We build rescue equipment for fire brigades and sell it through dealers, who also do the repairs. Brigades ask for a battery-powered heavy-lift firefighting drone that drops extinguishing agent and carries rescue tools.

1. It lifts 100 kg on its load hook. The usual load is our 45 L canister: body 468 mm across and 336 mm high, 50 kg when full. It hangs by an 8 mm bar, 22 mm long between its legs, whose axis lies 39 mm above the body.
2. A full canister goes on while the aircraft stands on flat ground.
3. The load drops within 1 s of the command, and stays on if power fails.
4. Without load it hovers for 0.41 h on one charge, at 12.5 kW.
5. The supply is 91 V nominal and never above 120 V DC, the limit for our dealers' electricians.
6. If any one motor stops, it still comes down under control with a full canister.
7. It withstands a level touchdown at 1.5 m/s with 100 kg on the hook.
8. With its rotors turning it stays within a landing pad of 2.8 x 2.8 m.
9. For the road, the body fits a van bay of 1.3 x 1.3 m, 1.0 m high; loose parts may travel beside it.
10. Mass with batteries and empty canister: 85 kg.
11. It also carries a stabilised camera, two sealed 12 V window breakers, and a lance held by the 64 mm neck of its DN50 coupling.
12. Protection IP54; it works in smoke, rain and spray.
13. A dealer can replace a damaged rotor unit with hand tools.
14. We need 100 a year, at a works cost below 25,000 dollars.
15. Our shop works metal and plastics. We have no composite lay-up, and no press for large mouldings.

# The design

**What the brief loads**

1. I size for 197.5 kg: 100 kg of payload and my own estimate of 97.5 kg for the aircraft. That is 1,937 N in hover. With a full canister it is 142.5 kg.

2. The touchdown carries ½ x 197.5 x 1.5² = 222 J. If the rotors give no lift, the weight adds about 1,937 N x 0.023 m = 45 J over the full stroke.

**Eight rotors on a 2.8 m pad**

3. Four single rotors fail need 6: one stopped motor leaves a corner without lift. So there are eight.

4. Eight rotors side by side, in three rows on 2.8 m, can be 0.9 m across, 5.1 m² of disc in all. Four coaxial pairs take 1,092 mm propellers, 7.5 m². If the pairing costs a quarter in power, that is worth 7.5 / 1.25² = 4.8 m², so the power is about the same. But it needs four arms, not eight. I choose the pairs, with rotor axes 950 mm from the centre. Neighbouring tips pass about 250 mm apart and the swept width is about 2,440 mm.

5. Each motor has 17 N m rated and 22 N m peak torque; I estimate 445 N of thrust at peak. Hover with 100 kg needs 242 N a rotor, so 22 x 242 / 445 = 12 N m, 70 % of the rating. Peak thrust is 8 x 445 / 1,937 = 1.84 times the weight.

6. Stator and magnets are a bought kit in our own base and bell. Two 6003 bearings lie between a shoulder and a circlip, because the lower motors hang upside down and their thrust runs the other way.

**Arms that carry and come off**

7. Carbon tube of the same section would save about 1 kg on the inner spars, and loses to the cost aim. They are 7075-T6 tube, 50 x 2. At the outer root block, peak thrust gives 890 N x 0.773 m = 688 N m, or 198 MPa on 3,480 mm³. 6061-T6 yields at 240, which is too close with gusts. 7075-T6 yields above 450 and costs more.

8. The outer spars are 40 x 4, because the motor leads leave through slots in top and bottom. At the slot, 890 N x 0.08 m gives about 70 MPa on the two flanks. Gusts come on top.

9. A hinge would fold the arm but not free it for repair. Instead each outer arm plugs in by a 7075 spigot, 40 across and 65 long. A keyed slot lines up the contacts, a sprung plunger locks it, and two set screws take up play.

**A canister under a standing aircraft**

10. Legs tall enough to clear the lifted canister would raise everything. The canister instead rises into the frame of rails. On the ground its body passes 13 mm under the rails, and its bar passes an arch in the rear rail with 11 mm to spare. It is then lifted 108 mm.

11. The rising bar shuts the hook. A servo that holds the load would drop it when power fails. Here a sprung pawl holds the hook's tail: 980 N x 15 / 43 = 340 N. The pawl's face is an arc about its own pin, so the load cannot turn it.

12. A cam swings the pawl aside. I estimate 0.4 N m greased and 2 N m dry, against 2.8 N m at stall. At 370°/s its half turn takes 0.49 s. An eye in the pawl takes a cord for opening it by hand.

**Legs with a stroke**

13. Rigid legs on 6 mm rubber sleeves would stop 222 J at a mean of 37 kN, 19 g. So each leg has 25 mm of stroke. A coil spring of 18 mm with 4 mm wire would see 8 x 4,870 x 14 / (π x 4³) = 2,700 MPa. A ring spring fits: 1.39 kN preloaded, 4.87 kN at the end, 78 J. Four take 313 J.

14. If the feet slide freely, the end of the stroke bends a leg by 640 N m at the rail, about 890 MPa with the axial load, as the square tube leans over its corner. The frame is therefore 42CrMo4, welded, then hardened and tempered to yield at 950. Solid posts carry the bending through the thin rails.

15. At 1.5 m/s the legs push up with about 4 x 4.8 kN. The hook's share is 100 / 197.5 of that, 9.7 kN, not counting overshoot. Its two M5 studs take 4.9 kN each, 340 MPa. The 4 mm plate above them is 7075, but its bending between the root blocks must still be worked out, and it may have to be thicker.

**91 V, and where the current goes**

16. Two 12S packs in series give 91 V, 104.4 V when full; three would pass 120 V. The two strings sit one on each side, 5.1 kWh in all. Two copper rings feed eight controllers.

17. At peak the controllers draw 8 x 122 A, so 490 A a string. That is above the 350 A time-lag fuses and is allowed for seconds only, or a fuse blows and the aircraft falls. So the flight controller holds each string to 270 A and allows more for 2 s in any 20. It takes the cut from climb, not from balance. That heats fuses and pack plugs like a steady √((2 x 490² + 18 x 270²) / 20) = 299 A. The plugs are rated 300 A, no margin on an estimated peak, so they must be larger or the 270 A lower; how the fuses bear it is to be tested. Hover with 100 kg takes about 38 kW, or 210 A a string.

**How the pieces are made**

- Hull and canopy: three vacuum-formed PC-ABS covers with draft and generous radii. Injection tools of this size don't pay at 100 a year.
- Arm and pod shells: injection-moulded, 2.7 mm walls with draft. Each arm or pod shell is used four times an aircraft.
- Blocks, beam, hook, pawl: milled. Motor bases, bells and shafts, and arm joints: turned. Bases and bells get their critical seats in one chucking.
- Plates: laser-cut. Motor seats and pack racks: laser-cut 5052, folded.
- Frame tubes: sawn and drilled, then welded in a jig.
- Nose, gimbal housing, leg liners: sintered PA12.
- Bought: propellers, motor kits, controllers, packs, connectors, ring springs, servo, avionics, breakers and the gimbal. A camera 10 mm off balance needs 0.02 N m of the gimbal's 0.1.

**Wiring**

- Phase wires run inside the spars, supply wires above them under the arm shells.
- Gimbal, breaker and switch cables go down inside the struts.
- The flight controller has two supplies of its own.

**Assembly and service**

1. Bond and pin blocks and sockets on the spars; screw and dowel them between the centre plates.
2. Fit arm shells, then the lower and upper hull.
3. Through the hatch, fit bus rings, then the avionics tray. Screw in the controllers.
4. Weld, harden and coat the frame. Fill each leg from below, clamp the spring by 10 mm and drive its pin. Bolt the frame under the arms.
5. Fit racks and tools, then plug in the outer arms and fit packs and propellers. The release hangs on two thumb nuts; the canister goes on last.

For service, an outer arm comes off after two set screws and a plunger.

**Check against the brief**

1. 100 kg: thrust and torque suffice on paper; to be tested.
2. Loading while standing: met for room, with 11 mm at the tightest place. The crew must lift the 50 kg by 108 mm, which is to be tested. That risks backs and fingers, so a hand-cranked lift must be worked out whose fork takes the canister under its rounded edge, as its sides are smooth and only 11 mm is free beneath its middle.
3. Release: 0.49 s for the unloaded cam and shut without power; time under load to be tested. At 2 N m the servo keeps only about 1 - 2 / 2.8 = 29 % of its speed, so a dry cam can pass the 1 s: it needs a greasing interval or a faster servo.
4. Hover: missed. 5.1 / 12.5 = 0.41 h, with the packs emptied and no reserve. So the flight controller starts to land it when a fifth of the charge is left, after 0.8 x 0.41 = 0.33 h; does the buyer accept a shorter hover? The power is an estimate, to be tested. I expect about 13 minutes with a full canister and 8 with 100 kg, again with the packs emptied, so about 10 and 6 before it lands.
5. Voltage: 104.4 V from full packs. Braking rotors can push it higher; that the controllers' clamps hold it below 120 V is to be tested.
6. One motor out: with a full canister a corner needs 350 N, and the lone rotor gives 344 N at rated torque and 445 N at peak; control to be tested.
7. Touchdown: 267 J against 313 J, met for energy. Strength is missed on paper and to be tested, as sliding feet bring the legs near their yield. Feet dragged outward while sliding are the weak case: friction of only 0.1 adds 4,800 N x 0.1 x 0.3 m = 144 N m, and they yield. Legs and struts both need thicker tube, sized for the far higher grip of the skids' rubber, and that adds mass.
8. Pad: met, about 2,440 mm.
9. Van: met, 1,096 x 1,096 x 769 mm without outer arms and canister.
10. Mass: missed. I estimate 97.5 kg; metal spars, steel gear and large motors are the price of needs 1, 7 and 14. Will the buyer accept that, and the heavier legs and struts?
11. Tools: met for fit, with a 63.5 mm hoop squeezing the lance's 64 mm neck; the recoil of breakers and lance is to be tested.
12. IP54: missed by the motors, else to be tested. The motors are open for cooling, and varnish and sealed bearings alone are too little. Closing them would choke the air that their torque rests on, so the kits are bought with windings and magnets sealed in resin and the air gaps left open. I count the motors as a miss until they have passed tests in dust and spray.
13. Dealer repair: met, as a hex key for two set screws and a pull on the plunger free an outer arm with both its rotors.
14. Cost: not costed, so 25,000 dollars isn't shown; bought parts, moulds and labour must be added up before release. The formed hull and canopy, metal tube and repeated shells serve it; an injection mould for the canopy, for only 100 a year, would work against it.
15. Shop limits: met but for one question. The carbon propellers are bought. The canopy, over 0.4 m long, would be the largest moulding, and the shop has no press for large ones. So it is vacuum-formed like the hull, which needs none. That leaves the arm shells as the largest mouldings, 0.31 m long; does the shop's press take them?

The arms' resonances are to be measured on the first aircraft.

The model that follows doesn't have the thicker legs and struts or the lift yet. I hold back its release for them, for the lower plate's bending, the pack plugs' margin and the costing, and for the motors' tests in dust and spray.

design.py (build123d, millimetres) builds the pieces and their assembly, and ends with product, the parts list, where each made piece names the folder of its shop programs. Its other words: bodies: what moves as one, the first standing still; joins: how the copies of a body hold; joints: a tree, each at 0 in the pose drawn; stops: copies that meet at the end of a range; loops: pins that close a linkage; followers: pushed along until they touch; springs: their two ends; cables: drawn only; order: each copy with the way it comes from, and how far; show: about six seconds of the product at work; along: threaded on before the wire is fixed; pushed: stays until it is moved on; bends: pressed aside as the other moves; carries: the load of its use; yearly: how many are made in a year; spec: the ratings, loads, sizes and flows of such a product; drives: what moves each axis; tools: tool points with their payload; balances: it walks, flies, swims or balances. Part 1 of 5:

FILE: design.py
"""Coaxial eight-rotor firefighting drone. The nose points to -y; +x is the aircraft's left side."""

import math
from bisect import bisect
from functools import cache
from itertools import accumulate

from build123d import *


# Layout. Arms in the order front right, front left, rear left, rear right.
ARM_R, AXIS_Z = 950, 576
ARM_ANGLES = (225, 315, 45, 135)
BLADE_ANGLES = (97, 96, 84, 86, 102, 103, 84, 81)  # from the arm, upper then lower
MOTOR_LEAN, SEAT_Z = 2.5, 56

# Skin. Rows: place along the body, its two sides, bottom and top about the arms' axis, fullness.
WALL, WALL_PLAY, DRAFT_ANGLE, FORM_ANGLE = 2.7, 0.1, 0.8, 2
DRAFT, FORM_DRAFT = (math.tan(math.radians(angle)) for angle in (DRAFT_ANGLE, FORM_ANGLE))
EGG = [(-304, -18, 18, -26, 25, 2.1), (-296, -49, 49, -59, 52, 2.2), (-270, -88, 88, -81, 92, 2.3), (-220, -124, 124, -88, 133, 2.3),
       (-140, -150, 150, -89, 174, 2.3), (-40, -157, 157, -91, 193, 2.3), (60, -143, 143, -91, 181, 2.3), (160, -108, 108, -86, 140, 2.3),
       (240, -68, 68, -65, 85, 2.3), (282, -39, 39, -40, 48, 2.2), (298, -14, 14, -17, 19, 2.1)]
ROOT = [(85, -120, 145, -62, 139, 2.6), (150, -123, 105, -73, 118, 2.6), (200, -118, 84, -62, 95, 2.6), (250, -98, 71, -50, 81, 2.6),
        (300, -75, 62, -42, 74, 2.6), (360, -60, 55, -35, 69, 2.6), (432, -50, 50, -31, 63, 2.6)]
ROOT_STUB, ROOT_END, ROOT_BLEND = (445, -49, 49, -31, 62, 2.6), ROOT[-1][0] - 0.3, 30  # the roots are formed longer and trimmed
ARM = [(*ROOT[-1][:5], 2.5), (520, -44, 44, -30, 55, 2.5), (620, -39, 39, -30, 46, 2.3), (730, -33, 33, -30, 35, 2)]
POD = [(-210, -33, 33, -33, 33, 2), (-140, -31, 31, -31, 31, 2), (-110, -31, 31, -32, 32, 2.1), (-88, -32, 32, -37, 37, 2.3), (-74, -33, 33, -49, 49, 2.7),
       (-64, -34, 34, -68, 68, 3.6), (-44, -35.5, 35.5, -88, 88, 6), (0, -35.5, 35.5, -90, 90, 6), (43, -35.5, 35.5, -90, 90, 6), (54, -32, 32, -88, 88, 6), (59, -23, 23, -86, 86, 6)]
POD_NOSE = [(30, -28, 28, -37, 37, 4), (57, -27, 27, -35, 35, 4), (68, -23, 23, -29, 29, 3.4), (75, -17, 17, -19, 19, 2.6)]
POD_RIB = [(-12, -22, 22, -5, 5, 2.4), (10, -26, 26, -10, 10, 2.4), (40, -28, 28, -12, 12, 2.4), (57, -24, 24, -11, 11, 2.4), (66, -12, 12, -5, 5, 2.4)]
POD_RIB_Z, POD_RIB_FOOT, MOTOR_GAP = 20, 12, 1.6
CANOPY = [(-320, 98), (-250, 98), (-187, 93), (-137, 88), (-82, 82), (-19, 75), (50, 62), (105, 42)]  # place, half width
CANOPY_FOOT, CANOPY_END, CANOPY_Z, SEAM, GASKET_T, GASKET_D, GASKET_AT, LEDGE_W, RAMP_ANGLE = ((98, 18), (98, 32), (98, 46), (97.5, 60), (97, 74)), 135, 34, 0.3, 1.7, 2.5, 7.5, 10.5, 45
NOSE_Y, BEZEL_W, BEZEL_TOP, BEZEL_RIM, BEZEL_PROUD, FACE_Y, FACE_T = -260, 100, 71, 10, 4, -290, 12
RADAR, RADAR_Z, CAMERA_D, CAMERA_Z = (52, 34), 14, 36, -28
LATCH_X, RECESS_EDGE = 86, 1.5
SOCKET_AT, SOCKET, SOCKET_FLANGE, SOCKET_EARS, SOCKET_CORNER = (208, 32, 27), (20, 34, 26), 2, 29, 3
SHELF, SHELF_CORNER, SHELF_EDGE, SHELF_BLEND = (237, 63), 15, 8, 8  # its reach and half its width
SOCKET_PLATE, SOCKET_PLATE_T, SHELF_POST = (38, 106), 4, (7.1, 35)  # M4 clinch standoff
WELL, WELL_CORNER, WELL_EDGE, WELL_RIM, WELL_WINDOWS, WELL_SCREWS, PAD_R = 126, 12, 5, 8, ((112, 72), (44, 112)), (68, 96), 82
DRAIN_D, DRAINS = 3, ((20, -80), (-20, 80))
HATCH_FRONT, HATCH_CORNER, PAD_HOLE, PAD_GROMMET_H, LEG_GAP, LEG_SEAL = -236, 8, 10, 9, 1.5, (2.4, 15)
RIM_GAP, SEAL_STEM, SEAL_BAR = 0.8, 1, (10, 1.5)  # a rubber T between the hull's halves
LAP, LAP_GAP, LAP_SEAL = 12, 1.6, (2.4, 6)  # the collars of the arm shells and of the nose reach into the hull
ROOT_MOUTH = [(418, -51, 51, -31, 64, 2.6), (438, -49, 49, -31, 63, 2.6)]  # the skin over an arm shell's collar
CLEAT_S, CLEAT_T, CLEAT_Y, CLEAT_Z, CLEAT_SCREW_Y, INSERT, INSERT_HOLE = 380, 14, (27, 47), (-26, 40), 38, (5, 6), 8  # M4 heat-set inserts
GASKET_FRONT = [(89.5, -229), (88, -236), (84, -242.5), (77, -246), *[(x, -248) for x in (66, 52, 36, 18, 0.1)]]

# Propeller, 43 x 14 inch. Rows: radius, chord, leading edge ahead of the axis, its height, pitch angle, thickness.
BLADE = [(10, 44, 22, 5, 0, 9), (32, 44, 22, 6, 3, 9), (58, 43, 21, 9, 11, 9), (90, 60, 24, 12, 17, 8), (135, 86, 28, 15, 18, 8), (200, 85, 33, 12, 14, 7),
         (300, 73, 34, 7, 10, 5.5), (400, 58, 30, 4, 8, 4.5), (490, 42, 18, 3, 6.5, 3), (533, 29, 6, 4, 6, 2.2), (546, 16, -4, 5, 6, 1.4)]
HUB_D, HUB_T, PILOT_D, PROP_PCD, PROP_PLATE_D, PROP_PLATE_T = 52, 10, 10, 22, 33, 2

# Motor
MOTOR_D, BASE_T, BASE_PILOT_D, BASE_PILOT_H, MOTOR_PCD = 148, 2, 36, 2, 50
BASE_WINDOWS = ((46.5, 55.5, 6), (58, 71, 12))  # inner radius, outer radius, count
BASE_RIB, SPOKE_W, POCKET_R = 3, 12, (23, 41)
STATOR_BORE, STATOR_D, STATOR_Z, STATOR_H, STATOR_STEP_D, TEETH, POLES = 88, 134, 6, 30, 92, 36, 42
TOOTH_W, COIL_GAP, COIL_R, COIL_END = 4, 1.3, (48, 63.5), 3
LEAD_R, LEAD_D, LEAD_ANGLES, LEAD_GROMMET_W = 51, 6, (172, 180, 188), 26
AIR_GAP, MAGNET_T, MAGNET_W = 0.5, 3.5, 8.4
YOKE_BORE, YOKE_Z = 143, (3, 42)
BELL_Z, BELL_T, FINGER_Z, FINGER_R, FINGER_W, FINGERS = 45, 2, 36.6, 65, 6, 18
BOSS_D, BOSS_TOP, RIM_SCREW_Z, RIM_SCREWS = 44, 52.5, 39.2, 6
BEARING, BEARING_Z, BEARING_GAP = (17, 35, 10), 7, 6  # 6003
TOWER_TOP, TOWER_BORE, CLIP_GROOVE, CLIP_T = 36.5, 31, (37, 1.6), 1.5  # DIN 472 35 x 1.5
FLANGE_D, FLANGE_T, SHAFT_STEP_D, BELL_BORE, RETAINER_T = 34, 6, 21, 14, 2.5
BASE_THREAD_L, SHAFT_THREAD_L = 16, 13
BEARING_TOP = BEARING_Z + 2 * BEARING[2] + BEARING_GAP

# Arm structure, along the arm from the centre
SPAR_D, SPAR_WALL, SPAR_START, GLUE = 50, 2, 40, 0.2
ROOT_BLOCK_T, DOWEL, CLOCK_PIN, PRESS = 24, (8, 10), (4, 10), 0.02  # ISO 2338 m6
BLOCK, BLOCK_T, BLOCK_HOLES, BLOCK_CORNER, BLOCK_CHAMFER, BLOCK_THREAD_L = 64, 16, 50, 3, 0.5, 13
CENTRE_BLOCKS, OUTER_SPAR_D, OUTER_SPAR_WALL, POD_BLOCK, POD_BLOCK_HOLES, POD_BLOCK_X = (75, 165), 40, 4, 52, 41, 36
PLATE_T, PLATE_END, PLATE_W, PLATE_CORE = 4, 177, 70, (184, 270)
RING_D, RING_T, SPIGOT_D, SPIGOT_BORE, SPIGOT_L, PLUG_L, COLLAR_D, COLLAR_T, TENON_L = 70, 10, 40, 34, 65, 25, 54, 4, 45
RING_S = ARM[-1][0]
SPIGOT_PLAY, SPIGOT_WAY, LOCK_ANGLE, LOCK_HOLE, LOCK_DEPTH, LOCK_L = 0.1, 28, 30, 5.2, 3, 16
KEY_PINS, KEY_SLOT, PLUG_KEY_AT, SLEEVE_PIN_AT = (-50, -78), (4.1, 24), 21, 26
PLUG_GAP, PLUG_SEAT, SOCKET_RELIEF, PLUNGER_D, PLUNGER_PIN = 0.5, (30, 2.5), (42, 8.5), 6, (4, 4)
RECEPTACLE_SCREW, RECEPTACLE_SCREW_AT, RECEPTACLE_DIMPLE = (4, 8), -78, 2
ORING_AT, ORING_GROOVE = -18, (37.6, 2)  # O-ring 37 x 1.5
PHASE_SLOT, SLOT_TRIM, PHASE_S, LEAD_SLOT_X, SPAR_END_X = (34, 24), 1, 556, -63, 46
SEAT_L, SEAT_T, SEAT_FOOT, BEND_R, MOTOR_WASHER = 92, 3, 11, 3, (5.3, 9, 1)  # ISO 7092 M5
SHELL_SCREWS, LAMP_BOLT, LAMP_BOLT_SEAT, NUT_TRAP = ((-38, 41), (38, 41), (-20, 19)), (62, 21), 8, 5.6
ESC, ESC_S, ESC_Z, ESC_Y, ESC_FIN, ESC_HOLES, ESC_FRAME = (128, 57, 27), 512, 12, 33, 6, (120, 49), 3.7
FEED_S, FEED_Z, FEED_SLOT = (478, 490), 33, (54, 24, 41)
LENS_D, LENS_X, LENS_ROUND, LAMP_BOARD_X, LAMP_BOARD_D, BOARD_T = 22, 84, 4, 63.4, 30, 1.6

RAIL_AT, RAIL_TOP, RAIL_H, RAIL_W, RAIL_L, SIDE_RAILS = 256, 369, 20, 25, 964, (264, 432)
CROSS_WALL, SIDE_WALL, TUBE_CORNER, VENT_D = 1.2, 1, 2, 3
LEG, LEG_WALL, LEG_LEAN, LEG_SLOT, LEG_SLOT_AT, LEG_DRAIN_AT = 25, 1.5, 16.2, (26, 12), 32, 3
SKID_D, SKID_WALL, SKID_Z, SKID_STRAIGHT, SKID_BEND, SKID_BEND_R, SKID_END = 20, 1.5, 16, 970, 24, 40, 34
SADDLE, SADDLE_Z, SLEEVE_D, SLEEVE_BORE, SLEEVE_L, SLEEVE_Y, TIP_D = 30, (8, 30), 32, 19.4, 66, 448, 30
SKID_PLAY, SKID_BOLT_PITCH = 0.4, 16
LEG_PLATE, LEG_PLATE_HOLE, LEG_WASHER, LEG_BLOCK_PITCH, GUIDE_T, GUIDE_R = (58, 66, 5), 6.5, (5.3, 10, 1), 40, 2, 244
ARCH_W, ARCH_TOP, ARCH_T, ARCH_CORNER = 70, 390, 10, 10  # the opening in the rear rail that the canister's bail passes
RAIL_BUSH_D, RAIL_BUSH_WALL, RAIL_BUSH_HOLE = 10, 2, 10.2  # bushes keep the bolts from crushing the rails
KNEE_POST_D, KNEE_POST_HOLE, KNEE_POST_PITCH = 12, 12.2, 24  # posts carry each leg's side walls through the rail to its strut
CABLE_HOLE, CABLE_BUSH = 14, (14.4, 8, 6)  # the holes pass a JST XH or VH plug
RAIL_FRONT = -RAIL_AT - RAIL_W / 2
LEG_SLOPE = math.tan(math.radians(LEG_LEAN))
STRUT_TOP = AXIS_Z - BLOCK / 2 - LEG_PLATE[2]
SKID_X = RAIL_AT + (RAIL_TOP - RAIL_H - SADDLE_Z[1]) * LEG_SLOPE
LEG_S = (RAIL_AT - (STRUT_TOP - RAIL_TOP) * LEG_SLOPE) * math.sqrt(2)

# Each leg stands on a plunger and a ring spring, which take up a touchdown
STROKE, FOOT_D, FOOT_WALL = 25, 18, 2
RING_SPRING, RING_SPRING_FREE, RING_SPRING_PRELOAD = (18.1, 14.4), 198, 10
SEAT_PIPE_D, SEAT_PIPE_WALL, SPRING_SEAT_H = 21.3, 3.6, 12  # DN15 pipe
LINER, LINER_AT, LINER_BORE, LINER_CORNER, LINER_CHAMFER, LINER_PLAY, LINER_SHORT, LINER_END_GAP = 21.6, 60, 18.7, 1.5, 1, 0.3, 2, 0.6
SPRING_PIN, LEG_PIN_L, LEG_PIN_AT, SKID_PIN_L, SKID_SLIDE = (5, 1, 0.6), 26, 130, 30, 14  # ISO 8752, drawn as driven (5.5 across when free): diameter, wall, slit
BOOT_RISE, BOOT_WALL, BOOT_SLOT_AT = 48, 3, 25  # a sponge boot of the leg's own section covers the stroke

# Racks and packs, about the middle of the rack's floor.
RACK_X, BASKET, BASKET_T, BASKET_BOLT_Y = 351, (198, 294, 196), 3, 72
BASKET_INNER_H = 156  # low enough to clear the brake's ram
RIM, RIM_H, RIM_SHIFT, RIM_LAP, RIM_CORNER = (220, 328), 22, 5, 14, 21
PACK, PACK_Y, PACK_LID, PACK_SKIRT, PACK_FEET, PACK_PLAY = (190, 120, 289), 81, 34, 22, 6, 0.8
CATCH, CATCH_Z, RIM_SEAT, PACK_COVER = (36, 13), 203, 5, (96, 46, 7)
MAST_X, MAST_D, MAST_H, SIDE_RADAR, SIDE_RADAR_Z, RADAR_STUD = 9, 26, 176, (20, 62, 34), 172, 14
MAST_CABLE_Z, MAST_BUSH_X = RAIL_TOP + SIDE_RADAR_Z - AXIS_Z, 160.6
RIM_TOP = BASKET[2] + RIM_H

# Canister and release
VESSEL_D, VESSEL_Z, VESSEL_DISH, VESSEL_FLAT, VESSEL_WALL = 468, (108, 444), 122, 100, 3.5
LOAD_FLANGE_D, LOAD_FLANGE_T = 280, 4
BAIL_D, BAIL_W, BAIL_LEG, BAIL_Z, BAIL_STUD, BAIL_RISE = 8, 22, (8, 14), 483, (16, 27), 1
HOOK_AT, HOOK_T, HOOK_BOSS, HOOK_TAIL, HOOK_LOW, HOOK_SWING = (-15, 475), 10, 9, 31, 5.2, 85
JAW_GAP, JAW_T, JAW_ROOT, JAW_TIP = 8.6, 5, 12, 17
PAWL_AT, PAWL_R, PAWL_BACK, PAWL_ARM, PAWL_FOOT, PAWL_LEAD_IN, PAWL_EYE, PAWL_SWING = (27, 499), 30, 17, 38, 44, 32, (24, -38), 17
CAM_AT, CAM_R, CAM_THROW, CAM_SWING, CAM_SCREW = (-7, 514.5), 10.5, 4.5, 180, (4, 5)
SPRING_Y, SPRING_D, SPRING_WIRE, SPRING_L, SPRING_FREE, SPRING_COILS, SPRING_SEAT = 38, 7, 0.8, 22, 28, 8, (7.5, 2)
PIN_D, PIN_PLAY, STOP_D, STOP_HOLE, STOP_REACH, CLIP_6 = 8, 0.1, 5, 4.98, 17, (6, 0.7)  # DIN 6799 6
PIN_HEAD_D, PIN_HEAD, SHAFT_HEAD, FLAT_AT, FLAT_W = 11.6, 1.2, 3.3, 3.5, 6
SPLINE_D, SPLINE_PILOT, SPLINE_L, SPLINE_CHIP_ROOM = 6, 5.4, 3.6, 1
CHEEK_T, CHEEK_L, CHEEK_LOW, BEAM_W, BEAM_H, BEAM_BOLTS = 5, 104, 450, 10.5, 10, (-45, 45)
BEAM_STUD, BEAM_EAR_W, BEAM_WEB_ANGLE, BEAM_FILLET = (34, 27), 14, 35, 3.1
STUD_L, STUD_HEAD, STUD_NECK = 30, (7.8, 1.1), (5.1, 2.7)  # M5 heavy-head clinch stud
RELEASE_SOCKET_X, RELEASE_SOCKET_HOLE, CLINCH_HOLE = -45, 16.2, 8.7  # M12 panel socket; M6 clinch nuts
CUSHION, CUSHION_SQUEEZE = (32, 10), 2.5  # sponge under the sway pads: it steadies the hanging canister, and gives way when it is lifted to latch
SERVO_GAP, SENSORS, SENSOR_PITCH = 13, ((13, 474.5), (31.5, 463)), 0.5  # M5 x 0.5 sensors, at the hook and at the pawl
CHEEK_X, BEAM_TOP = BEAM_W / 2 + CHEEK_T, AXIS_Z - BLOCK / 2 - PLATE_T
PAD_Z, PAD_H = VESSEL_Z[1] + CUSHION[1] - CUSHION_SQUEEZE, 104

# Servo of the release, standard size.
HOBBY_SERVO_CL = 40.4  # case length
HOBBY_SERVO_W = 20  # case width
HOBBY_SERVO_EARS = 54.5  # length over the ears
HOBBY_SERVO_ET = 2.5  # ear thickness
HOBBY_SERVO_HX = 49.5  # pitch of the ear holes along the case
HOBBY_SERVO_HY = 10  # pitch of the ear holes across the case; 0 if one hole an ear
HOBBY_SERVO_HOLE = 4.4  # ear hole
HOBBY_SERVO_UP = 10  # case top above the ears' underside
HOBBY_SERVO_DOWN = 26.7  # case bottom below the ears' underside
HOBBY_SERVO_AX = 10.1  # output's axis from the nearer end of the case
HOBBY_SERVO_BOSS = 13  # collar round the output, diameter
HOBBY_SERVO_BH = 1.6  # collar's height
HOBBY_SERVO_GEAR = 10  # second round cover beside the collar, diameter
HOBBY_SERVO_SPLINE = 5.9  # output spline's outer diameter
HOBBY_SERVO_TEETH = 25  # spline teeth
HOBBY_SERVO_SH = 3.8  # spline's height above the collar
HOBBY_SERVO_SCREW = 3  # horn screw's thread
HOBBY_SERVO_WIRE = 1.3  # width of one wire in the flat lead

# Power and avionics, above the upper centre plate
DECK_Z = AXIS_Z + BLOCK / 2 + PLATE_T
BUS_D, BUS_BORE, BUS_T, BUS_R, POSTS, POST_ANGLES, LUG_ANGLES = 120, 64, 5, 46, (15, 20, 20), (67.5, 112.5, 247.5, 292.5), (*ARM_ANGLES, 0, 180)
LUG_L, LUG_T, LUG_D, POST_THREAD_L, POST_STUDS = 40, 2, 15, 6.5, (5, 10, 4)
LUG_W, LUG_BARREL_AT, TERMINAL_BLOCK = 14, 16, (34, 26, 18)
BUS_Z = (DECK_Z + POSTS[0], DECK_Z + POSTS[0] + BUS_T + POSTS[1])
TRAY, TRAY_T, TRAY_Z = ((58, -164), (58, -10), (42, 60), (42, 80), (36, 96)), 3, BUS_Z[1] + BUS_T + POSTS[2]  # half its outline, which passes the hatch
TRAY_SLOT, TRAY_SLOT_Y = (50, 12), -24
CARRIER, CARRIER_Y, CARRIER_HOLES, CARRIER_LIFT = (110, 110), -107, (102, 102), 8
PLUGS = {"front right": (-48, -29), "front left": (48, -29), "rear left": (48, 29), "rear right": (-48, 29), "left mast": (48, 0), "right mast": (-48, 0),
         "front supply": (-36, -48), "nose": (-20, -48), "gimbal": (-4, -48), "breakers": (12, -47), "arming": (27, -47), "pilot": (0, 35),
         "rear supply": (36, 48), "radio": (-2, 48), "release": (-24, 48), "left string": (37, 29), "right string": (-37, 29)}  # on the carrier board
PILOT, PILOT_Y, PAD_T, RADIO, RADIO_Y, CONVERTER, CONVERTER_Y, EAR = (76, 44, 28), 10, 3, (66, 46, 20), 71, (58, 40, 22), 88, 6
PILOT_SUPPLY, PILOT_SUPPLY_Y = (40, 22, 14), 122

# Mission fittings.
GIMBAL_AT, BALL_D, ISOLATOR, ISOLATOR_GRID = (0, -372, 259), 70, (15, 15, 10), (72, 36)
HOUSING, HOUSING_Y, HOUSING_TOP, VISOR, VISOR_Z, SKIRT_H, LID_T = (110, 70), -372, 357, (101, 96), 311, 42, 3
HOUSING_BOLT_X, HOUSING_CABLE_Z, LID_SCREWS, BRACKET_T, SKIRT_T = 30, 344, (96, 56), 10, 6
HOOP_Y, HOOP_Z, HOOP_BORE, HOOP_T, HOOP_W, HOOP_EAR = -355, 398, 63.5, 3, 12, 47  # squeezes the 64 mm neck of a DN50 lance coupling
LANCE_ARM_X, LANCE_ARM_T, LANCE_ARM_H, LANCE_SCREWS_Z, LANCE_THREAD_L = 57, 12, 14, (375, 391), 20
BREAKER_X, BREAKER_Z, HANGER_T, HANGER_SPOT, BREAKER_CHEEK_T = 303, 328, 16, (10, 8), 2
HANGER = [(-240, 369), (-240, 380), (-279, 385), (-321, 353), (-321, 342), (RAIL_FRONT, 342), (RAIL_FRONT, 358), (-272, 363), (-272, 369)]
BREAKER_CHEEK = [(-242, 371), (-242, 378), (-278, 383), (-319, 351), (-319, 317), (-273, 317), (-273, 371)]
BREAKER_SCREWS = [(-282, 371), (-305, 351), (-282, 326), (-310, 326)]
WHIP_TOP, WHIP_TIP, WHIP_BOLTS, SWITCH_X = (257, -283, 388), (306, -372, 38), (210, 228), -463

LOW = (Align.CENTER, Align.CENTER, Align.MIN)
HIGH = (Align.CENTER, Align.CENTER, Align.MAX)
CLEAR = {3: 3.4, 4: 4.5, 5: 5.5, 6: 6.6}
SIDES = (1, -1)
ARM_HANDS = (-1, 1, -1, 1)  # each arm's side toward the packs
BELLY_UP = Rot(0, 180, 0)


def polar(r, angle):
    return r * math.cos(math.radians(angle)), r * math.sin(math.radians(angle))


def grid(x, y):
    return [(i * x / 2, j * y / 2) for i in SIDES for j in SIDES]


PADS = [polar(PAD_R, 90 * k) for k in range(4)]
WELL_FLOOR, SHELF_LOW = BLOCK / 2 + PLATE_T + WALL + WALL_PLAY, SHELF_POST[1] + 2 * (WALL + WALL_PLAY) - SOCKET_AT[2]
SHELF_POSTS = [(side * SOCKET_AT[0], 0) for side in SIDES]
SOCKET_SCREWS = [(side * SOCKET_EARS / 2, 0) for side in SIDES]


def arch(x, a, b, apex, high, n, draft):
    """Half an outline across X at x, from b over the apex to a, with draft. n: 2 is an ellipse, 6 nearly square."""
    fine = []
    for k in range(401):
        c, s = polar(1, k * 180 / 400)
        reach, z = (b if c > 0 else a) - apex, high * round(s, 12) ** (2 / n)
        fine.append((x, apex + (reach - math.copysign(draft * z, reach)) * abs(c) ** (2 / n), z))
    run = [0, *accumulate(map(math.dist, fine, fine[1:]))]
    spots = [(bisect(run, s := run[-1] * k / 14) - 1, s) for k in range(1, 14)]
    points = [[u + (v - u) * (s - run[i]) / (run[i + 1] - run[i]) for u, v in zip(fine[i], fine[i + 1])] for i, s in spots]
    ways = [Vector(0, -draft, math.copysign(1, way * high)) * run[-1] / 14 for way in SIDES]
    return Edge.make_spline([Vector(at) for at in (fine[0], *points, fine[-1])], ways, parameters=list(range(15)), scale=False)


def even(rows, count):
    """Rows at even steps, on curves that pass through the given ones and never overshoot them."""
    steps = [math.hypot(b[0] - a[0], max(abs(v - u) for u, v in zip(a[1:], b[1:]))) for a, b in zip(rows, rows[1:])]
    rates = [[(v - u) / h for u, v in zip(a, b)] for a, b, h in zip(rows, rows[1:], steps)]
    slopes = [rates[0], *([2 * p * q / (p + q) if p * q > 0 else 0 for p, q in zip(a, b)] for a, b in zip(rates, rates[1:])), rates[-1]]
    out = []
    for i in range(count):
        s, k = i * sum(steps) / (count - 1), 0
        while k < len(steps) - 1 and s > steps[k]:
            s, k = s - steps[k], k + 1
        t, h = s / steps[k], steps[k]
        out.append([(1 + 2 * t) * (1 - t) ** 2 * a + t * (1 - t) ** 2 * h * p + t * t * (3 - 2 * t) * b + t * t * (t - 1) * h * q
                    for a, b, p, q in zip(rows[k], rows[k + 1], slopes[k], slopes[k + 1])])
    return out


def half(rows, count, way, draft=DRAFT):
    """The top, belly or flank of a smooth body along X, lying on z = 0 as it does in its mould."""
    wires = []
    for x, a, b, bottom, top, n in even(rows, count):
        edge = arch(x, bottom, top, 0, b, n, draft) if way == "flank" else arch(x, a, b, (a + b) / 2, top if way == "top" else -bottom, n, draft)
        wires.append(Wire([edge, Edge.make_line(edge @ 1, edge @ 0)]))
    return Solid.make_loft(wires)


def inset(rows, wall, start=0, end=0):
    """The rows of the room inside a body, which starts and ends so much further in."""
    out = []
    for k, row in enumerate(rows):
        a, b = rows[max(k - 1, 0)], rows[min(k + 1, len(rows) - 1)]
        sides = [row[i] + wall * math.hypot(1, (b[i] - a[i]) / (b[0] - a[0])) * (1 if i % 2 else -1) for i in range(1, 5)]
        out.append((row[0] + start * (k == 0) - end * (k == len(rows) - 1), *sides, row[5]))
    return out


def drafted_end(solid, x, way=1, draft=DRAFT):
    """Ends a half at x, on a face that looks this way along X."""
    return solid.split(Plane((x, 0, 0), z_dir=(way, 0, draft)), Keep.BOTTOM)


def drafted(sketch, low, high, way=1):
    """A prism on a sketch that narrows toward high, or with way = -1 widens."""
    return extrude(Plane.XY.offset(low) * sketch, high - low, taper=way * DRAFT_ANGLE, mode=Mode.PRIVATE)


def outline(shape, *sizes, at=((0, 0),)):
    """A sketch of one shape at each of these places."""
    with BuildSketch(mode=Mode.PRIVATE) as s:
        with Locations(*at):
            shape(*sizes)
    return s.sketch


def moulded(outside, room):
    """What lies between the cavity's shape and the core's."""
    with BuildPart() as p:
        add(outside)
        add(room, mode=Mode.SUBTRACT)
    return p.part


def under(rows, count, depth):
    """Even rows of what lies so far under a skin, measured square to it."""
    rows, out = even(rows, count), []
    for k, row in enumerate(rows):
        a, b = rows[max(k - 1, 0)], rows[min(k + 1, count - 1)]
        slopes = [(-1) ** i * (b[i] - a[i]) / (b[0] - a[0]) for i in range(1, 5)]
        shift = depth * math.sin(math.atan(sum(slopes) / 4))
        sides = [row[i] - (-1) ** i * (depth * math.hypot(1, slope) - slope * shift) for i, slope in enumerate(slopes, 1)]
        out.append((row[0] + shift, *sides, row[5] * (1 + (row[5] - 2) * depth / (row[2] - row[1]))))
    return out


@cache
def egg(depth=0, way="top"):
    """Half of the fuselage, or what lies so far under its skin."""
    return Rot(0, 0, 90) * half(under(EGG, 26, depth), 26, way, FORM_DRAFT)


def lofted(rows):
    """Top and belly of a symmetric body along X, in one."""
    return Solid.make_loft([Wire([arch(x, a, b, 0, z, n, FORM_DRAFT) for z in (top, bottom)]) for x, a, b, bottom, top, n in rows])


@cache
def whole_egg(depth=0):
    return Rot(0, 0, 90) * lofted(even(under(EGG, 26, depth), 26))


def over(solid, x, y):
    """A plane on a solid's skin above this place, facing out."""
    point, normal = max(solid.find_intersection_points(Axis((x, y, 1), (0, 0, 1))), key=lambda hit: hit[0].Z)
    return Plane(point, z_dir=normal)


def canopy_outline(grow):
    side = [(width + grow, y) for y, width in CANOPY]
    points = [Vector(at) for at in (*side, (0, CANOPY_END + grow), *[(-x, y) for x, y in side[::-1]])]
    edge = Edge.make_spline(points, parameters=list(range(len(points))))
    return Wire([edge, Edge.make_line(edge @ 1, edge @ 0)])


@cache
def canopy_edge():
    """Planes along the canopy's edge, from the left of the nose round to its right: z leaves the skin, and x runs along the edge."""
    line = max(canopy_outline(0).edges(), key=lambda edge: edge.length)
    plan = [at for at in (line @ (k / 80) for k in range(41)) if at.Y > HATCH_FRONT + 4]
    front = [min(egg().find_intersection_points(Axis((x, 0, z), (0, -1, 0))), key=lambda hit: hit[0].Y) for x, z in CANOPY_FOOT]
    left = [Plane(point, z_dir=normal) for point, normal in front] + [over(egg(), at.X, at.Y) for at in plan]
    side = [(at.origin, at.z_dir) for at in left]
    both = side + [[Vector(-v.X, v.Y, v.Z) for v in at] for at in side[-2::-1]]
    path = Edge.make_spline([point for point, _ in both])
    return [Plane(point, path.tangent_at(point).project_to_plane(Plane(z_dir=normal, origin=(0, 0, 0))), normal) for point, normal in both]


def canopy_zone(grow, low):
    """What lies above low and inside the canopy's edge. That edge is a ramp in the skin, which forms well and sheds rain."""
    ramps = [[(Location(at) * Rot(RAMP_ANGLE, 0, 0) * Pos(0, -grow, rise)).position for at in canopy_edge()] for rise in (-14, 6)]
    loops = [[Vector(at.X, at.Y, -20) for at in ramps[0]], *ramps, [Vector(at.X, at.Y, 220) for at in ramps[1]]]
    wires = []
    for points in loops:
        ahead = [Vector(at.X, CANOPY[0][0], at.Z) for at in (points[-1], points[0])]
        wires.append(Wire([Edge.make_spline(points, parameters=list(range(len(points)))), *Wire.make_polygon([points[-1], *ahead, points[0]], close=False).edges()]))
    return Solid.make_loft(wires, ruled=True).split(Plane.XY.offset(low))


@cache
def bezel_zone(grow, back):
    """A prism on the arch of the nose bezel, from back forward."""
    with BuildPart() as zone:
        with BuildSketch(Plane.XZ.offset(-back)):
            with Locations((0, BEZEL_TOP + grow)):
                RectangleRounded(BEZEL_W + 2 * grow, 220, 42 + grow, align=(Align.CENTER, Align.MAX))
        extrude(amount=50)
    return zone.part


@cache
def arm_root(way, depth):
    return half(under([*ROOT, ROOT_STUB], 14, depth), 14, way, FORM_DRAFT)


@cache
def fuselage(way, depth):
    """The egg, the four arm roots and the two shelves of the packs' sockets, all blended; or what lies so far under their skin."""
    front = (Rot(0, 0, -45) * drafted_end(arm_root(way, depth), ROOT_STUB[0] - 1 - depth, 1, 2 * FORM_DRAFT)).split(Plane.XZ)
    with BuildPart() as p:
        add(front)
        mirror(about=Plane.XZ)
        mirror(about=Plane.YZ)
        add(egg(depth, way))
        fillet([edge for edge in p.edges() if min(map(abs, edge @ 0.5)) > 1 and (edge @ 0.5).length < ROOT[4][0]], ROOT_BLEND + depth)
    with BuildPart() as shelves:
        with BuildSketch():
            RectangleRounded(2 * (SHELF[0] - depth), 2 * (SHELF[1] - depth), SHELF_CORNER - depth)
        extrude(amount=(SOCKET_AT[2] if way == "top" else SHELF_LOW) - depth, taper=FORM_ANGLE)
        fillet(shelves.edges().group_by(Axis.Z)[-1], SHELF_EDGE - depth)
    with BuildPart() as whole:
        add([p.part, shelves.part])
        fillet([edge for edge in new_edges(p.part, shelves.part, combined=whole.part) if (edge @ 0.5).Z > 1], SHELF_BLEND + depth)
    return whole.part


@cache
def upper_form(depth):
    """The canopy lies in a recess."""
    ledge = egg(WALL + GASKET_T + depth)
    floor = ledge.faces().sort_by(SortBy.AREA)[-1]
    with BuildPart() as p:
        add(fuselage("top", depth))
        add(canopy_zone(SEAM + depth, CANOPY_Z - depth) - ledge, mode=Mode.SUBTRACT)
        fillet([edge for edge in p.edges() if abs((edge @ 0.5).X) < 1 and floor.distance_to(edge @ 0.5) < 0.05], RECESS_EDGE + depth)
    return p.part


@cache
def lower_form(depth):
    """Belly up, with the well of the release."""
    with BuildPart() as well:
        with BuildSketch(Plane.XY.offset(WELL_FLOOR - depth)):
            RectangleRounded(WELL + 2 * depth, WELL + 2 * depth, WELL_CORNER + depth)
        extrude(amount=70, taper=-FORM_ANGLE)
        fillet(well.edges().group_by(Axis.Z)[0], WELL_EDGE + depth)
    with BuildPart() as p:
        add(fuselage("belly", depth))
        add(well.part, mode=Mode.SUBTRACT)
        fillet(new_edges(fuselage("belly", depth), well.part, combined=p.part), WELL_RIM - depth)
    return p.part


def hull_ends(root_end, nose_end, nose_width):
    """In plan, what lies beyond the hull at its roots and at its nose."""
    with BuildSketch(mode=Mode.PRIVATE) as s:
        with PolarLocations(root_end, 4, 45):
            Rectangle(40, 120, align=(Align.MIN, Align.CENTER))
        with Locations((0, nose_end)):
            Rectangle(nose_width, 70, align=(Align.CENTER, Align.MAX))
    return s.sketch


def trimmed(form, openings):
    """A formed half of the hull, cut off its flange and routed."""
    (foot, *outside), (mouth, *inside) = (form(depth).faces().sort_by(Axis.Z) for depth in (0, WALL))
    with BuildPart(mode=Mode.PRIVATE) as p:
        add(Solid(Shell([*outside, *inside, Face(foot.outer_wire(), [mouth.outer_wire()])])))
        split(bisect_by=Plane.XY.offset(RIM_GAP / 2))
        extrude(hull_ends(ROOT_END, NOSE_Y + SEAM, 240) + openings, 200, dir=(0, 0, 1), mode=Mode.SUBTRACT)
    return p.part


def hatch():
    """Passes the tray and the bus rings."""
    with BuildSketch(mode=Mode.PRIVATE) as s:
        add(Face(canopy_outline(-LEDGE_W)))
        with Locations((0, HATCH_FRONT)):
            Rectangle(300, 100, align=(Align.CENTER, Align.MAX), mode=Mode.SUBTRACT)
        fillet(s.vertices(), HATCH_CORNER)
    return s.sketch


def socket_windows(at):
    return outline(RectangleRounded, SOCKET[0] + 0.4, SOCKET[1] + 0.4, SOCKET_CORNER + 0.2, at=at)


SOCKET_PLACES = grid(2 * SOCKET_AT[0], 2 * SOCKET_AT[1])
SHELF_HOLES = [(x + ear, y) for x, y in SOCKET_PLACES for ear, _ in SOCKET_SCREWS]


def make_upper_shell():
    with BuildPart() as p:
        add(trimmed(upper_form, hatch() + socket_windows(SOCKET_PLACES)))
        with Locations(*[(x, y, SOCKET_AT[2]) for x, y in SHELF_HOLES]):
            Hole(CLEAR[3] / 2, 2 * WALL)
    return p.part


def well_window():
    with BuildSketch(mode=Mode.PRIVATE) as s:
        for size in WELL_WINDOWS:
            Rectangle(*size)
        fillet(s.vertices(), 6)
    return s.sketch


def leg_windows():
    with BuildSketch(mode=Mode.PRIVATE) as s:
        with PolarLocations(LEG_S, 4, 45):
            RectangleRounded(LEG_PLATE[0] + 2 * LEG_GAP, LEG_PLATE[1] + 2 * LEG_GAP, 4 + LEG_GAP)
    return s.sketch


@cache
def cleat_seat(hand):
    """Where a cleat's screw enters the belly, in the frame of its arm; hand is the side toward the packs."""
    seat = over(arm_root("belly", 0), CLEAT_S, CLEAT_SCREW_Y)
    return Plane((CLEAT_S, hand * CLEAT_SCREW_Y, -seat.origin.Z), z_dir=(seat.z_dir.X, hand * seat.z_dir.Y, -seat.z_dir.Z))


@cache
def nose_seat():
    """Where the screw for the nose's collar enters the belly."""
    return Plane(BELLY_UP * Location(over(egg(0, "belly"), 0, NOSE_Y + LAP / 2 + 1)))


def hull_seats():
    """Of the screws that draw the lower shell to the upper: at the four cleats and at the nose."""
    return [Rot(0, 0, angle) * Location(cleat_seat(hand)) for angle, hand in zip(ARM_ANGLES, ARM_HANDS)] + [Location(nose_seat())]


BELLY_HOLES = [(grid(*WELL_SCREWS) + SHELF_POSTS, CLEAR[4]), (PADS, PAD_HOLE), (DRAINS, DRAIN_D)]


def make_lower_shell():
    """Belly up. The floor of its well is screwed to the lower plate; grommets and foam close the gaps round pads and struts, and two holes drain it"""
    with BuildPart() as p:
        add(trimmed(lower_form, well_window() + leg_windows()))
        for places, d in BELLY_HOLES:
            with Locations(*places):
                Cylinder(d / 2, 100, align=LOW, mode=Mode.SUBTRACT)
        with Locations(*[BELLY_UP * seat for seat in hull_seats()]):
            Cylinder(CLEAR[4] / 2, 4 * WALL, mode=Mode.SUBTRACT)
        with Locations(*[(side * MAST_BUSH_X, 0, -MAST_CABLE_Z) for side in SIDES]):  # for the masts' cables
            Cylinder(CABLE_HOLE / 2, 24, rotation=(0, 90, 0), mode=Mode.SUBTRACT)
    return p.part


def insert_hole(seat):
    """For a heat-set insert behind the belly's wall."""
    return Location(seat) * Cylinder(INSERT[0] / 2, WALL + INSERT_HOLE, align=HIGH, mode=Mode.PRIVATE)


@cache
def make_left_cleat():
    """Bonded inside a root of the upper shell. It reaches down past the seam's seal, places the lower shell and takes its screw"""
    with BuildPart() as p:
        add([arm_root("top", WALL + GLUE), arm_root("belly", WALL + WALL_PLAY).mirror(Plane.XY)])
        with Locations((CLEAT_S, CLEAT_Y[0], CLEAT_Z[0])):
            Box(CLEAT_T, 40, CLEAT_Z[1] - CLEAT_Z[0], align=(Align.CENTER, Align.MIN, Align.MIN), mode=Mode.INTERSECT)
        with Locations((CLEAT_S, CLEAT_Y[1], 0)):
            Box(CLEAT_T, 10, SEAL_BAR[0] + 2, align=(Align.CENTER, Align.MIN, Align.CENTER), mode=Mode.SUBTRACT)
        add(insert_hole(cleat_seat(1)), mode=Mode.SUBTRACT)
    return p.part


def make_right_cleat():
    with BuildPart() as p:
        add(make_left_cleat().mirror(Plane.XZ))
    return p.part


@cache
def seam_seals():
    """The stem is squeezed between the two rims, and the bar laps both inside. It is cut to five lengths."""
    rim = fuselage("top", 0).faces().filter_by(Plane.XY).sort_by(Axis.Z)[0].outer_wire()

    def band(outer, inner, ends):
        return Face(rim.offset_2d(-outer)) - Face(rim.offset_2d(-inner)) - ends

    with BuildPart() as p:
        extrude(band(SEAM, WALL + GLUE / 2, hull_ends(ROOT_END, NOSE_Y + SEAM, 240)), SEAL_STEM / 2, both=True)
        extrude(band(WALL, WALL + SEAL_BAR[1], hull_ends(ROOT_END - LAP - 1, NOSE_Y + LAP + 1, 208)), SEAL_BAR[0] / 2, both=True)
    return p.solids()


def make_front_seal():
    return seam_seals().sort_by(Axis((0, 0, 0), (1, -2, 0)))[-1]


def make_flank_seal():
    return seam_seals().sort_by(Axis.X)[-1]


def make_tail_seal():
    return seam_seals().sort_by(Axis.Y)[-1]


def make_socket_plate():
    """Backs a shelf. Two sockets are screwed to it through the shell, and its standoff takes a screw from the lower shell"""
    sockets = [(0, side * SOCKET_AT[1]) for side in SIDES]
    with BuildPart() as p:
        with BuildSketch():
            RectangleRounded(*SOCKET_PLATE, 6)
            add(socket_windows(sockets), mode=Mode.SUBTRACT)
            Circle(SHELF_POST[0] / 2, mode=Mode.SUBTRACT)
            with Locations(*sockets), Locations(*SOCKET_SCREWS):
                Circle(1.5, mode=Mode.SUBTRACT)
        extrude(amount=SOCKET_PLATE_T)
    return p.part


@cache
def canopy():
    with BuildPart() as room:
        Box(400, 700, 210, align=LOW)
        add(canopy_zone(0, CANOPY_Z - 2), mode=Mode.SUBTRACT)
        add(egg(WALL))
        add(bezel_zone(SEAM, FACE_Y + FACE_T + SEAM))
    return egg().split(Plane.XY.offset(CANOPY_Z + SEAM)), room.part


def make_canopy():
    """Vacuum-formed like the hull, then routed to its slanted edge"""
    return moulded(*canopy())

def make_canopy_gasket():  # foam cord round the hatch, squeezed by a third
    skin = egg(WALL + GASKET_T - GASKET_D / 2)
    line = max(canopy_outline(-GASKET_AT).edges(), key=lambda e: e.length)
    sides = [(at.X, at.Y) for at in (line @ (k / 60) for k in range(61)) if at.Y > HATCH_FRONT + 14]
    plan = [*GASKET_FRONT[::-1], *sides, *[(-x, y) for x, y in GASKET_FRONT]]
    points = [max((hit for hit, _ in skin.find_intersection_points(Axis((*at, 1), (0, 0, 1)))), key=lambda v: v.Z) for at in plan]
    with BuildPart() as p:
        with BuildLine() as path:
            Spline(*points)
        with BuildSketch(Plane(points[0], z_dir=path.line % 0)):
            Circle(GASKET_D / 2)
        sweep(is_frenet=True)
        with Locations((points[0] + points[-1]) / 2):  # the bonded splice of its ends
            Sphere(GASKET_D / 2 + 0.1)
    return p.part


def make_leg_seal():  # foam strip round a leg plate, squeezed by a third
    thick, high = LEG_SEAL
    with BuildPart() as p:
        with BuildSketch():
            RectangleRounded(LEG_PLATE[0] + 2 * thick, LEG_PLATE[1] + 2 * thick, 4 + thick)
            RectangleRounded(*LEG_PLATE[:2], 4, mode=Mode.SUBTRACT)
        extrude(amount=-high)
    return p.part


def make_pad_grommet():
    return ring(PAD_HOLE + 0.6, 6, PAD_GROMMET_H, 0.5)


def hood(depth, back):
    """The nose from back forward, so far under its skin. Above its seam it goes on under the canopy, and sheds rain."""
    chin = whole_egg(depth).split(Plane.XY.offset(CANOPY_Z - SEAM - depth), Keep.BOTTOM)
    return (chin + whole_egg(WALL + GASKET_T + depth)).split(Plane.XZ.offset(-back))


def make_nose():
    """Its collar is bonded into the upper shell and takes a screw from the lower one"""
    with BuildPart() as p:
        add([hood(0, NOSE_Y), hood(WALL + GLUE, NOSE_Y + LAP)])
        add([hood(WALL, NOSE_Y - 2 * WALL), hood(2 * WALL + GLUE, NOSE_Y + LAP + 1)], mode=Mode.SUBTRACT)
        with Locations((0, NOSE_Y, CANOPY_Z)):  # clears the corner of the canopy's recess
            Box(240, 2 * LAP, 20, align=(Align.CENTER, Align.MIN, Align.CENTER), mode=Mode.SUBTRACT)
        with Locations(nose_seat().offset(-WALL - 1)):
            Cylinder(INSERT[0] + 0.5, INSERT_HOLE + 1, align=HIGH)
        add(insert_hole(nose_seat()), mode=Mode.SUBTRACT)
        add(whole_egg(-BEZEL_PROUD) & bezel_zone(0, FACE_Y + FACE_T))
        add(bezel_zone(-BEZEL_RIM, FACE_Y), mode=Mode.SUBTRACT)
        with BuildSketch(Plane.XZ.offset(-FACE_Y)):
            with Locations((0, RADAR_Z)):
                RectangleRounded(RADAR[0] + 0.4, RADAR[1] + 0.4, 3)
            with Locations((0, CAMERA_Z)):
                Circle(CAMERA_D / 2 + GLUE)
        extrude(amount=-FACE_T - 1, mode=Mode.SUBTRACT)
        with Locations(Plane.XZ.offset(-FACE_Y)):  # blind dimples beside the camera
            with Locations(*[(side * 29, CAMERA_Z - z) for side in SIDES for z in (2, 12)]):
                Hole(2.5, 4)
    return p.part


def spar_seat(x):
    return Solid.make_cylinder(SPAR_D / 2 + GLUE, 16, Plane.YZ.offset(x - 8)).split(Plane.XY)


def collar(grow, start, end):
    """Half of an arm shell's collar, y up, or what lies so far outside it. It follows the root, so that the gap is even."""
    whole = Rot(-90, 0, 0) * lofted(under(ROOT_MOUTH, 2, WALL + LAP_GAP - grow))
    return whole.split(Plane.XY).split(Plane.YZ.offset(start)).split(Plane.YZ.offset(end), Keep.BOTTOM)


def make_lap_seal():  # foam strip round the collar, squeezed by a third
    thick, wide = LAP_SEAL
    start = ARM[0][0] - LAP + 1
    with BuildPart() as p:
        add(moulded(collar(thick, start, start + wide), collar(0, start - 1, start + wide + 1)))
        mirror(about=Plane.XY)
    return p.part


@cache
def arm_shell():
    """Half of the sleeve over a spar, y up, with a framed pocket for a speed controller and a collar that both halves of the hull close on."""
    (length, height, _), start, at = ESC, ARM[0][0], [(ESC_S, ESC_Z)]
    floor, screws = ESC_Y - WALL, [(ESC_S + x, ESC_Z + y) for x, y in grid(*ESC_HOLES)]
    frame = drafted(outline(RectangleRounded, length + 2 * ESC_FRAME, height + 2 * ESC_FRAME, 6, at=at), 16, ESC_Y + 13.5).solid()
    with BuildPart() as outside:
        add(drafted_end(drafted_end(half(ARM, 8, "flank"), start + 0.1, -1), RING_S - 0.1))
        add(drafted_end(collar(0, start - LAP - 1, start + 2), start - LAP, -1))
        add(frame.fillet(1.5, frame.faces().sort_by(Axis.Z)[-1].edges()))
        add(drafted(outline(RectangleRounded, length + 0.6, height + 0.6, 3, at=at), ESC_Y, 60, -1), mode=Mode.SUBTRACT)
    with BuildPart() as room:
        add(drafted_end(drafted_end(half(inset(ARM, WALL), 8, "flank"), start + WALL, -1), RING_S - WALL))
        add(drafted_end(collar(-WALL, start - LAP, start + 2 * WALL), start - LAP + WALL, -1))
        add(drafted(outline(RectangleRounded, length + 2 * WALL, height + 2 * WALL, 5, at=at), floor, 60, -1), mode=Mode.SUBTRACT)
        add(drafted(outline(RectangleRounded, length + 2 * (ESC_FRAME - WALL), height + 2 * (ESC_FRAME - WALL), 3.5, at=at), 16, floor))
        add(drafted(outline(RectangleRounded, ESC_HOLES[0] - 12, height - 8, 5, at=at), floor - 1, ESC_Y + 1))
        add(drafted(outline(Circle, 3, at=screws), ESC_Y - 7.5, ESC_Y, -1), mode=Mode.SUBTRACT)
        with Locations(*[(x, y, ESC_Y + 1) for x, y in screws]):
            Cylinder(1.15, 10, align=HIGH)
        add([spar_seat(start - 5), spar_seat(RING_S)])
        add(Solid.make_cylinder(2.5, 15, Plane((JOINT_S + RECEPTACLE_SCREW_AT, -20, 0), z_dir=(0, -1, 0))).split(Plane.XY))  # for the receptacle's key; it drains the arm
        with BuildSketch(Plane.YZ.offset(start - LAP - 1)):  # for the cables
            with Locations((FEED_SLOT[2], 0)):
                Ellipse(FEED_SLOT[1] / 2, FEED_SLOT[0] / 2)
        extrude(amount=8)
    return outside.part, room.part


def make_right_arm_shell():
    return moulded(*arm_shell())


def mirrored(shapes):
    return [shape.mirror(Plane.XZ) for shape in shapes]


def make_left_arm_shell():
    return moulded(*mirrored(arm_shell()))


def seat_plane(up=1):
    """The face that a motor stands on, in the pod. It leans about the middle of its seat, so that all four screws lie on the flat between the bends."""
    return Plane(Pos(0, 0, up * SEAT_Z) * Rot(-MOTOR_LEAN if up > 0 else 180 + MOTOR_LEAN, 0, 0))


@cache
def pod_shell(wide):
    """Half of the outer arm about the rotors' axis, y up. The motors lean, so that one half is wider than the other.
    Two bolts draw the halves together beside the lamp; the wide one traps their nuts."""
    start, end, tip = POD[0][0], POD[-1][0], POD_NOSE[-1][0]
    boss, screws = POD_BLOCK / 2 + SEAT_T, [(x, up * y) for x, y in SHELL_SCREWS for up in SIDES]
    cuts = [Plane((0, up * SEAT_Z, 0), (1, 0, 0), (0, up * polar(1, MOTOR_LEAN)[0], (-1 if wide else 1) * polar(1, MOTOR_LEAN)[1])).offset(-MOTOR_GAP) for up in SIDES]
    ribs, bolts = [(0, up * POD_RIB_Z, POD_RIB_FOOT) for up in SIDES], [(LAMP_BOLT[0], up * LAMP_BOLT[1]) for up in SIDES]
    pockets = outline(RegularPolygon, NUT_TRAP / 2, 6, False, at=bolts) if wide else outline(Circle, 3.2, at=bolts)
    with BuildPart() as outside:
        add(drafted_end(drafted_end(half(POD, 26, "flank"), start + 0.1, -1), end - 0.1))
        add(half(POD_NOSE, 8, "flank"))
        add(Solid.make_cylinder(LENS_D / 2 + GLUE + WALL, 5, Plane.YZ.offset(tip - 2)).split(Plane.XY))
        split(bisect_by=Plane((tip + 2.5, 0, 0), z_dir=(1, 0, DRAFT)), keep=Keep.BOTTOM)
        with Locations(*ribs):
            add(half(POD_RIB, 9, "flank"))
        add([drafted(outline(Circle, 3.2, at=screws), boss + 4, 50, -1), drafted(pockets, LAMP_BOLT_SEAT, 50, -1)], mode=Mode.SUBTRACT)
        for cut in cuts * (not wide):
            split(bisect_by=cut, keep=Keep.BOTTOM)
    with BuildPart() as room:
        add(drafted_end(half(inset(POD[:-1], WALL, -1, -3), 24, "flank"), end - WALL - 0.2))
        add(drafted_end(half(inset(POD_NOSE, WALL, 0, 1), 8, "flank"), tip - WALL))
        with Locations(*ribs):
            add(half(inset(POD_RIB[1:], WALL, 0, 3), 7, "flank"))
        add(Solid.make_cylinder(LENS_D / 2 + GLUE, 20, Plane.YZ.offset(tip - 10)).split(Plane.XY))
        add([drafted(outline(Circle, 4.4, at=screws), boss, 45, -1), drafted(outline(Circle, 4.6, at=bolts), -1, 45, -1)], mode=Mode.SUBTRACT)
        with Locations(*[(x, y, boss - 1) for x, y in screws]):
            Cylinder(CLEAR[3] / 2, 6, align=LOW)
        with Locations(*bolts):
            Cylinder(CLEAR[3] / 2, LAMP_BOLT_SEAT + 1, align=LOW)
        for cut in cuts * wide:
            with Locations(cut):
                Box(300, 120, 60, align=LOW)
    return outside.part, room.part


def make_wide_pod_shell():
    return moulded(*pod_shell(True))


def make_narrow_pod_shell():
    return moulded(*pod_shell(False))


def aerofoil(r, chord, ahead, height, pitch, thickness):
    """A blade's section at radius r; it travels toward -y."""
    (c, s), camber = polar(1, pitch), 0.04 * chord * min(1, max(r - 30, 0) / 100)
    edges = []
    for side in SIDES:
        points = []
        for k in range(9):
            u = (1 - math.cos(k * math.pi / 8)) / 2
            v = 4 * camber * u * (1 - u) + side * thickness * 1.19 * math.sqrt(u) * (1 - u) ** 0.85
            points.append(Vector(r, -ahead + u * chord * c + v * s, height - u * chord * s + v * c))
        edges.append(Edge.make_spline(points, parameters=list(range(9))))
    return Wire(edges)


def make_upper_propeller():
    """Turns clockwise from above."""
    blade = Solid.make_loft([aerofoil(*row) for row in even(BLADE, 24)])
    with BuildPart() as p:
        Cylinder(HUB_D / 2, HUB_T, align=LOW)
        fillet(p.edges().filter_by(GeomType.CIRCLE), 3)
        with PolarLocations(0, 2):
            add(blade)
        with Locations((0, 0, HUB_T)):
            Hole(PILOT_D / 2)
            with PolarLocations(PROP_PCD / 2, 4, 45):
                Hole(CLEAR[4] / 2)
    return p.part


def make_lower_propeller():
    with BuildPart() as p:
        add(make_upper_propeller().mirror(Plane.YZ))
    return p.part


def turned(*profile):
    """A solid of revolution about Z from (diameter, z) corners."""
    with BuildPart(mode=Mode.PRIVATE) as p:
        with BuildSketch(Plane.XZ):
            Polygon(*[(d / 2, z) for d, z in profile], align=None)
        revolve(axis=Axis.Z)
    return p.part


def ring_profile(outside, bore, low, high, edge):
    return [(bore + 2 * edge, low), (outside - 2 * edge, low), (outside, low + edge), (outside, high - edge),
            (outside - 2 * edge, high), (bore + 2 * edge, high), (bore, high - edge), (bore, low + edge)]


def ring(outside, bore, height, edge=0.0):
    with BuildPart(mode=Mode.PRIVATE) as p:
        Cylinder(outside / 2, height, align=LOW)
        Cylinder(bore / 2, height, align=LOW, mode=Mode.SUBTRACT)
        if edge:
            chamfer(p.edges().filter_by(GeomType.CIRCLE), edge)
    return p.part


def radial(r, angle, z):
    """A plane on a cylinder about Z, facing outward."""
    return Plane((*polar(r, angle), z), (0, 0, 1), (*polar(1, angle), 0))


def windows(inner, outer, count, rib, corner, start=0):
    """A ring of windows between ribs."""
    with BuildSketch(mode=Mode.PRIVATE) as s:
        Circle(outer)
        Circle(inner, mode=Mode.SUBTRACT)
        with PolarLocations((inner + outer) / 2, count, start + 180 / count):
            Rectangle(outer - inner + 8, rib, mode=Mode.SUBTRACT)
        fillet(s.vertices().filter_by(lambda v: abs(v.Y) > 1e-6), corner)
    return s.sketch


# Motor


def base_profile():
    seat, clip, top, pilot, stator, tower = BEARING[1], BEARING_TOP + CLIP_GROOVE[1], STATOR_Z + STATOR_H, BASE_PILOT_D - 0.1, STATOR_BORE - 0.05, 2 * POCKET_R[0] - 1
    return [(TOWER_BORE, -BASE_PILOT_H), (pilot - 1, -BASE_PILOT_H), (pilot, 0.5 - BASE_PILOT_H), (pilot, 0), (MOTOR_D - 1, 0), (MOTOR_D, 0.5), (MOTOR_D, BASE_T),
            (STATOR_STEP_D, BASE_T), (STATOR_STEP_D, STATOR_Z), (stator, STATOR_Z), (stator, top - 0.8), (stator - 1.6, top), (tower, top), (tower, TOWER_TOP), (seat + 1, TOWER_TOP),
            (seat, TOWER_TOP - 0.5), (seat, clip), (CLIP_GROOVE[0], clip), (CLIP_GROOVE[0], BEARING_TOP), (seat, BEARING_TOP), (seat, BEARING_Z), (TOWER_BORE, BEARING_Z)]


def base_windows():
    """Each ring of openings: its sketch, its count and how high it reaches."""
    return [(windows(inner, outer, count, BASE_RIB, 3), count, BASE_T) for inner, outer, count in BASE_WINDOWS] + [(windows(*POCKET_R, 4, SPOKE_W, 5.5), 4, STATOR_Z + STATOR_H)]


def make_motor_base():
    with BuildPart() as p:
        add(turned(*base_profile()))
        for sketch, _, height in base_windows():
            extrude(sketch, height, mode=Mode.SUBTRACT)
        with PolarLocations(MOTOR_PCD / 2, 4, 45):
            Cylinder(2.5, BASE_THREAD_L, align=LOW, mode=Mode.SUBTRACT)
    return p.part


def make_stator():
    with BuildPart() as p:
        with BuildSketch(Plane.XY.offset(STATOR_Z)):
            Circle(STATOR_D / 2)
            Circle(COIL_R[1] + 1, mode=Mode.SUBTRACT)
            with PolarLocations(STATOR_D / 2, TEETH, 180 / TEETH):
                Rectangle(8, 2.4, mode=Mode.SUBTRACT)
            with PolarLocations((STATOR_BORE + STATOR_D) / 4, TEETH):
                Rectangle((STATOR_D - STATOR_BORE) / 2 - 2, TOOTH_W)
            Circle(COIL_R[0] - 0.5)
            Circle(STATOR_BORE / 2, mode=Mode.SUBTRACT)
        extrude(amount=STATOR_H)
    return p.part


def make_winding():
    """A coil on each tooth, wound wider outward so that an even gap for air stays between them, and the ring of their connections."""
    middle = STATOR_Z + STATOR_H / 2
    with BuildPart() as coil:
        for r in COIL_R:
            with BuildSketch(Plane.YZ.offset(r)):
                with Locations((0, middle)):
                    SlotOverall(STATOR_H + 2 * COIL_END, 2 * r * math.tan(math.pi / TEETH) - COIL_GAP, rotation=90)
        loft(ruled=True)
        with Locations((0, 0, middle)):
            Box(STATOR_D, TOOTH_W, STATOR_H, mode=Mode.SUBTRACT)
    with BuildPart() as p:
        with PolarLocations(0, TEETH):
            add(coil.part)
        with Locations((0, 0, BASE_T + 1.5)):
            add(ring(2 * LEAD_R + LEAD_D, 2 * LEAD_R - LEAD_D, 2.3))
    return p.part


def make_lead_grommet():
    """Fills the middle of a window in the motor's base, and keeps the three leads off its edges."""
    inner, outer, _ = BASE_WINDOWS[0]
    with BuildPart() as p:
        with BuildSketch():
            Circle(outer - 0.05)
            Circle(inner + 0.05, mode=Mode.SUBTRACT)
            Rectangle(2 * outer, LEAD_GROMMET_W, align=(Align.MAX, Align.CENTER), mode=Mode.INTERSECT)
            with Locations(*[polar(LEAD_R, angle) for angle in LEAD_ANGLES]):
                Circle(LEAD_D / 2, mode=Mode.SUBTRACT)
        extrude(amount=BASE_T + 0.5)
    return p.part


def make_magnet_ring():
    inside = STATOR_D / 2 + AIR_GAP
    with BuildPart() as p:
        with BuildSketch(Plane.XY.offset(STATOR_Z)):
            Circle(YOKE_BORE / 2 - 0.05)
            Circle(inside + MAGNET_T - 0.3, mode=Mode.SUBTRACT)
            with PolarLocations(inside + MAGNET_T / 2, POLES):
                Rectangle(MAGNET_T, MAGNET_W)
        extrude(amount=STATOR_H)
    return p.part


RING_PROFILE = ring_profile(MOTOR_D, YOKE_BORE, *YOKE_Z, 0.4)
RIM_HOLES = [radial(MOTOR_D / 2, 360 * k / RIM_SCREWS, RIM_SCREW_Z) for k in range(RIM_SCREWS)]


def make_motor_ring():
    """Steel back iron of the magnets."""
    with BuildPart() as p:
        add(turned(*RING_PROFILE))
        with Locations(*RIM_HOLES):
            Hole(CLEAR[3] / 2, 4)
    return p.part


def bell_profile():
    top, fit = BELL_Z + BELL_T, YOKE_BORE - 0.05
    return [(BELL_BORE + 1, BELL_Z), (2 * FINGER_R, BELL_Z), (2 * FINGER_R, FINGER_Z), (fit - 1, FINGER_Z), (fit, FINGER_Z + 0.5), (fit, YOKE_Z[1]), (MOTOR_D, YOKE_Z[1]),
            (MOTOR_D, top - 0.5), (MOTOR_D - 1, top), (BOSS_D, top), (BOSS_D, BOSS_TOP - 0.5), (BOSS_D - 1, BOSS_TOP), (BELL_BORE, BOSS_TOP), (BELL_BORE, BELL_Z + 0.5)]
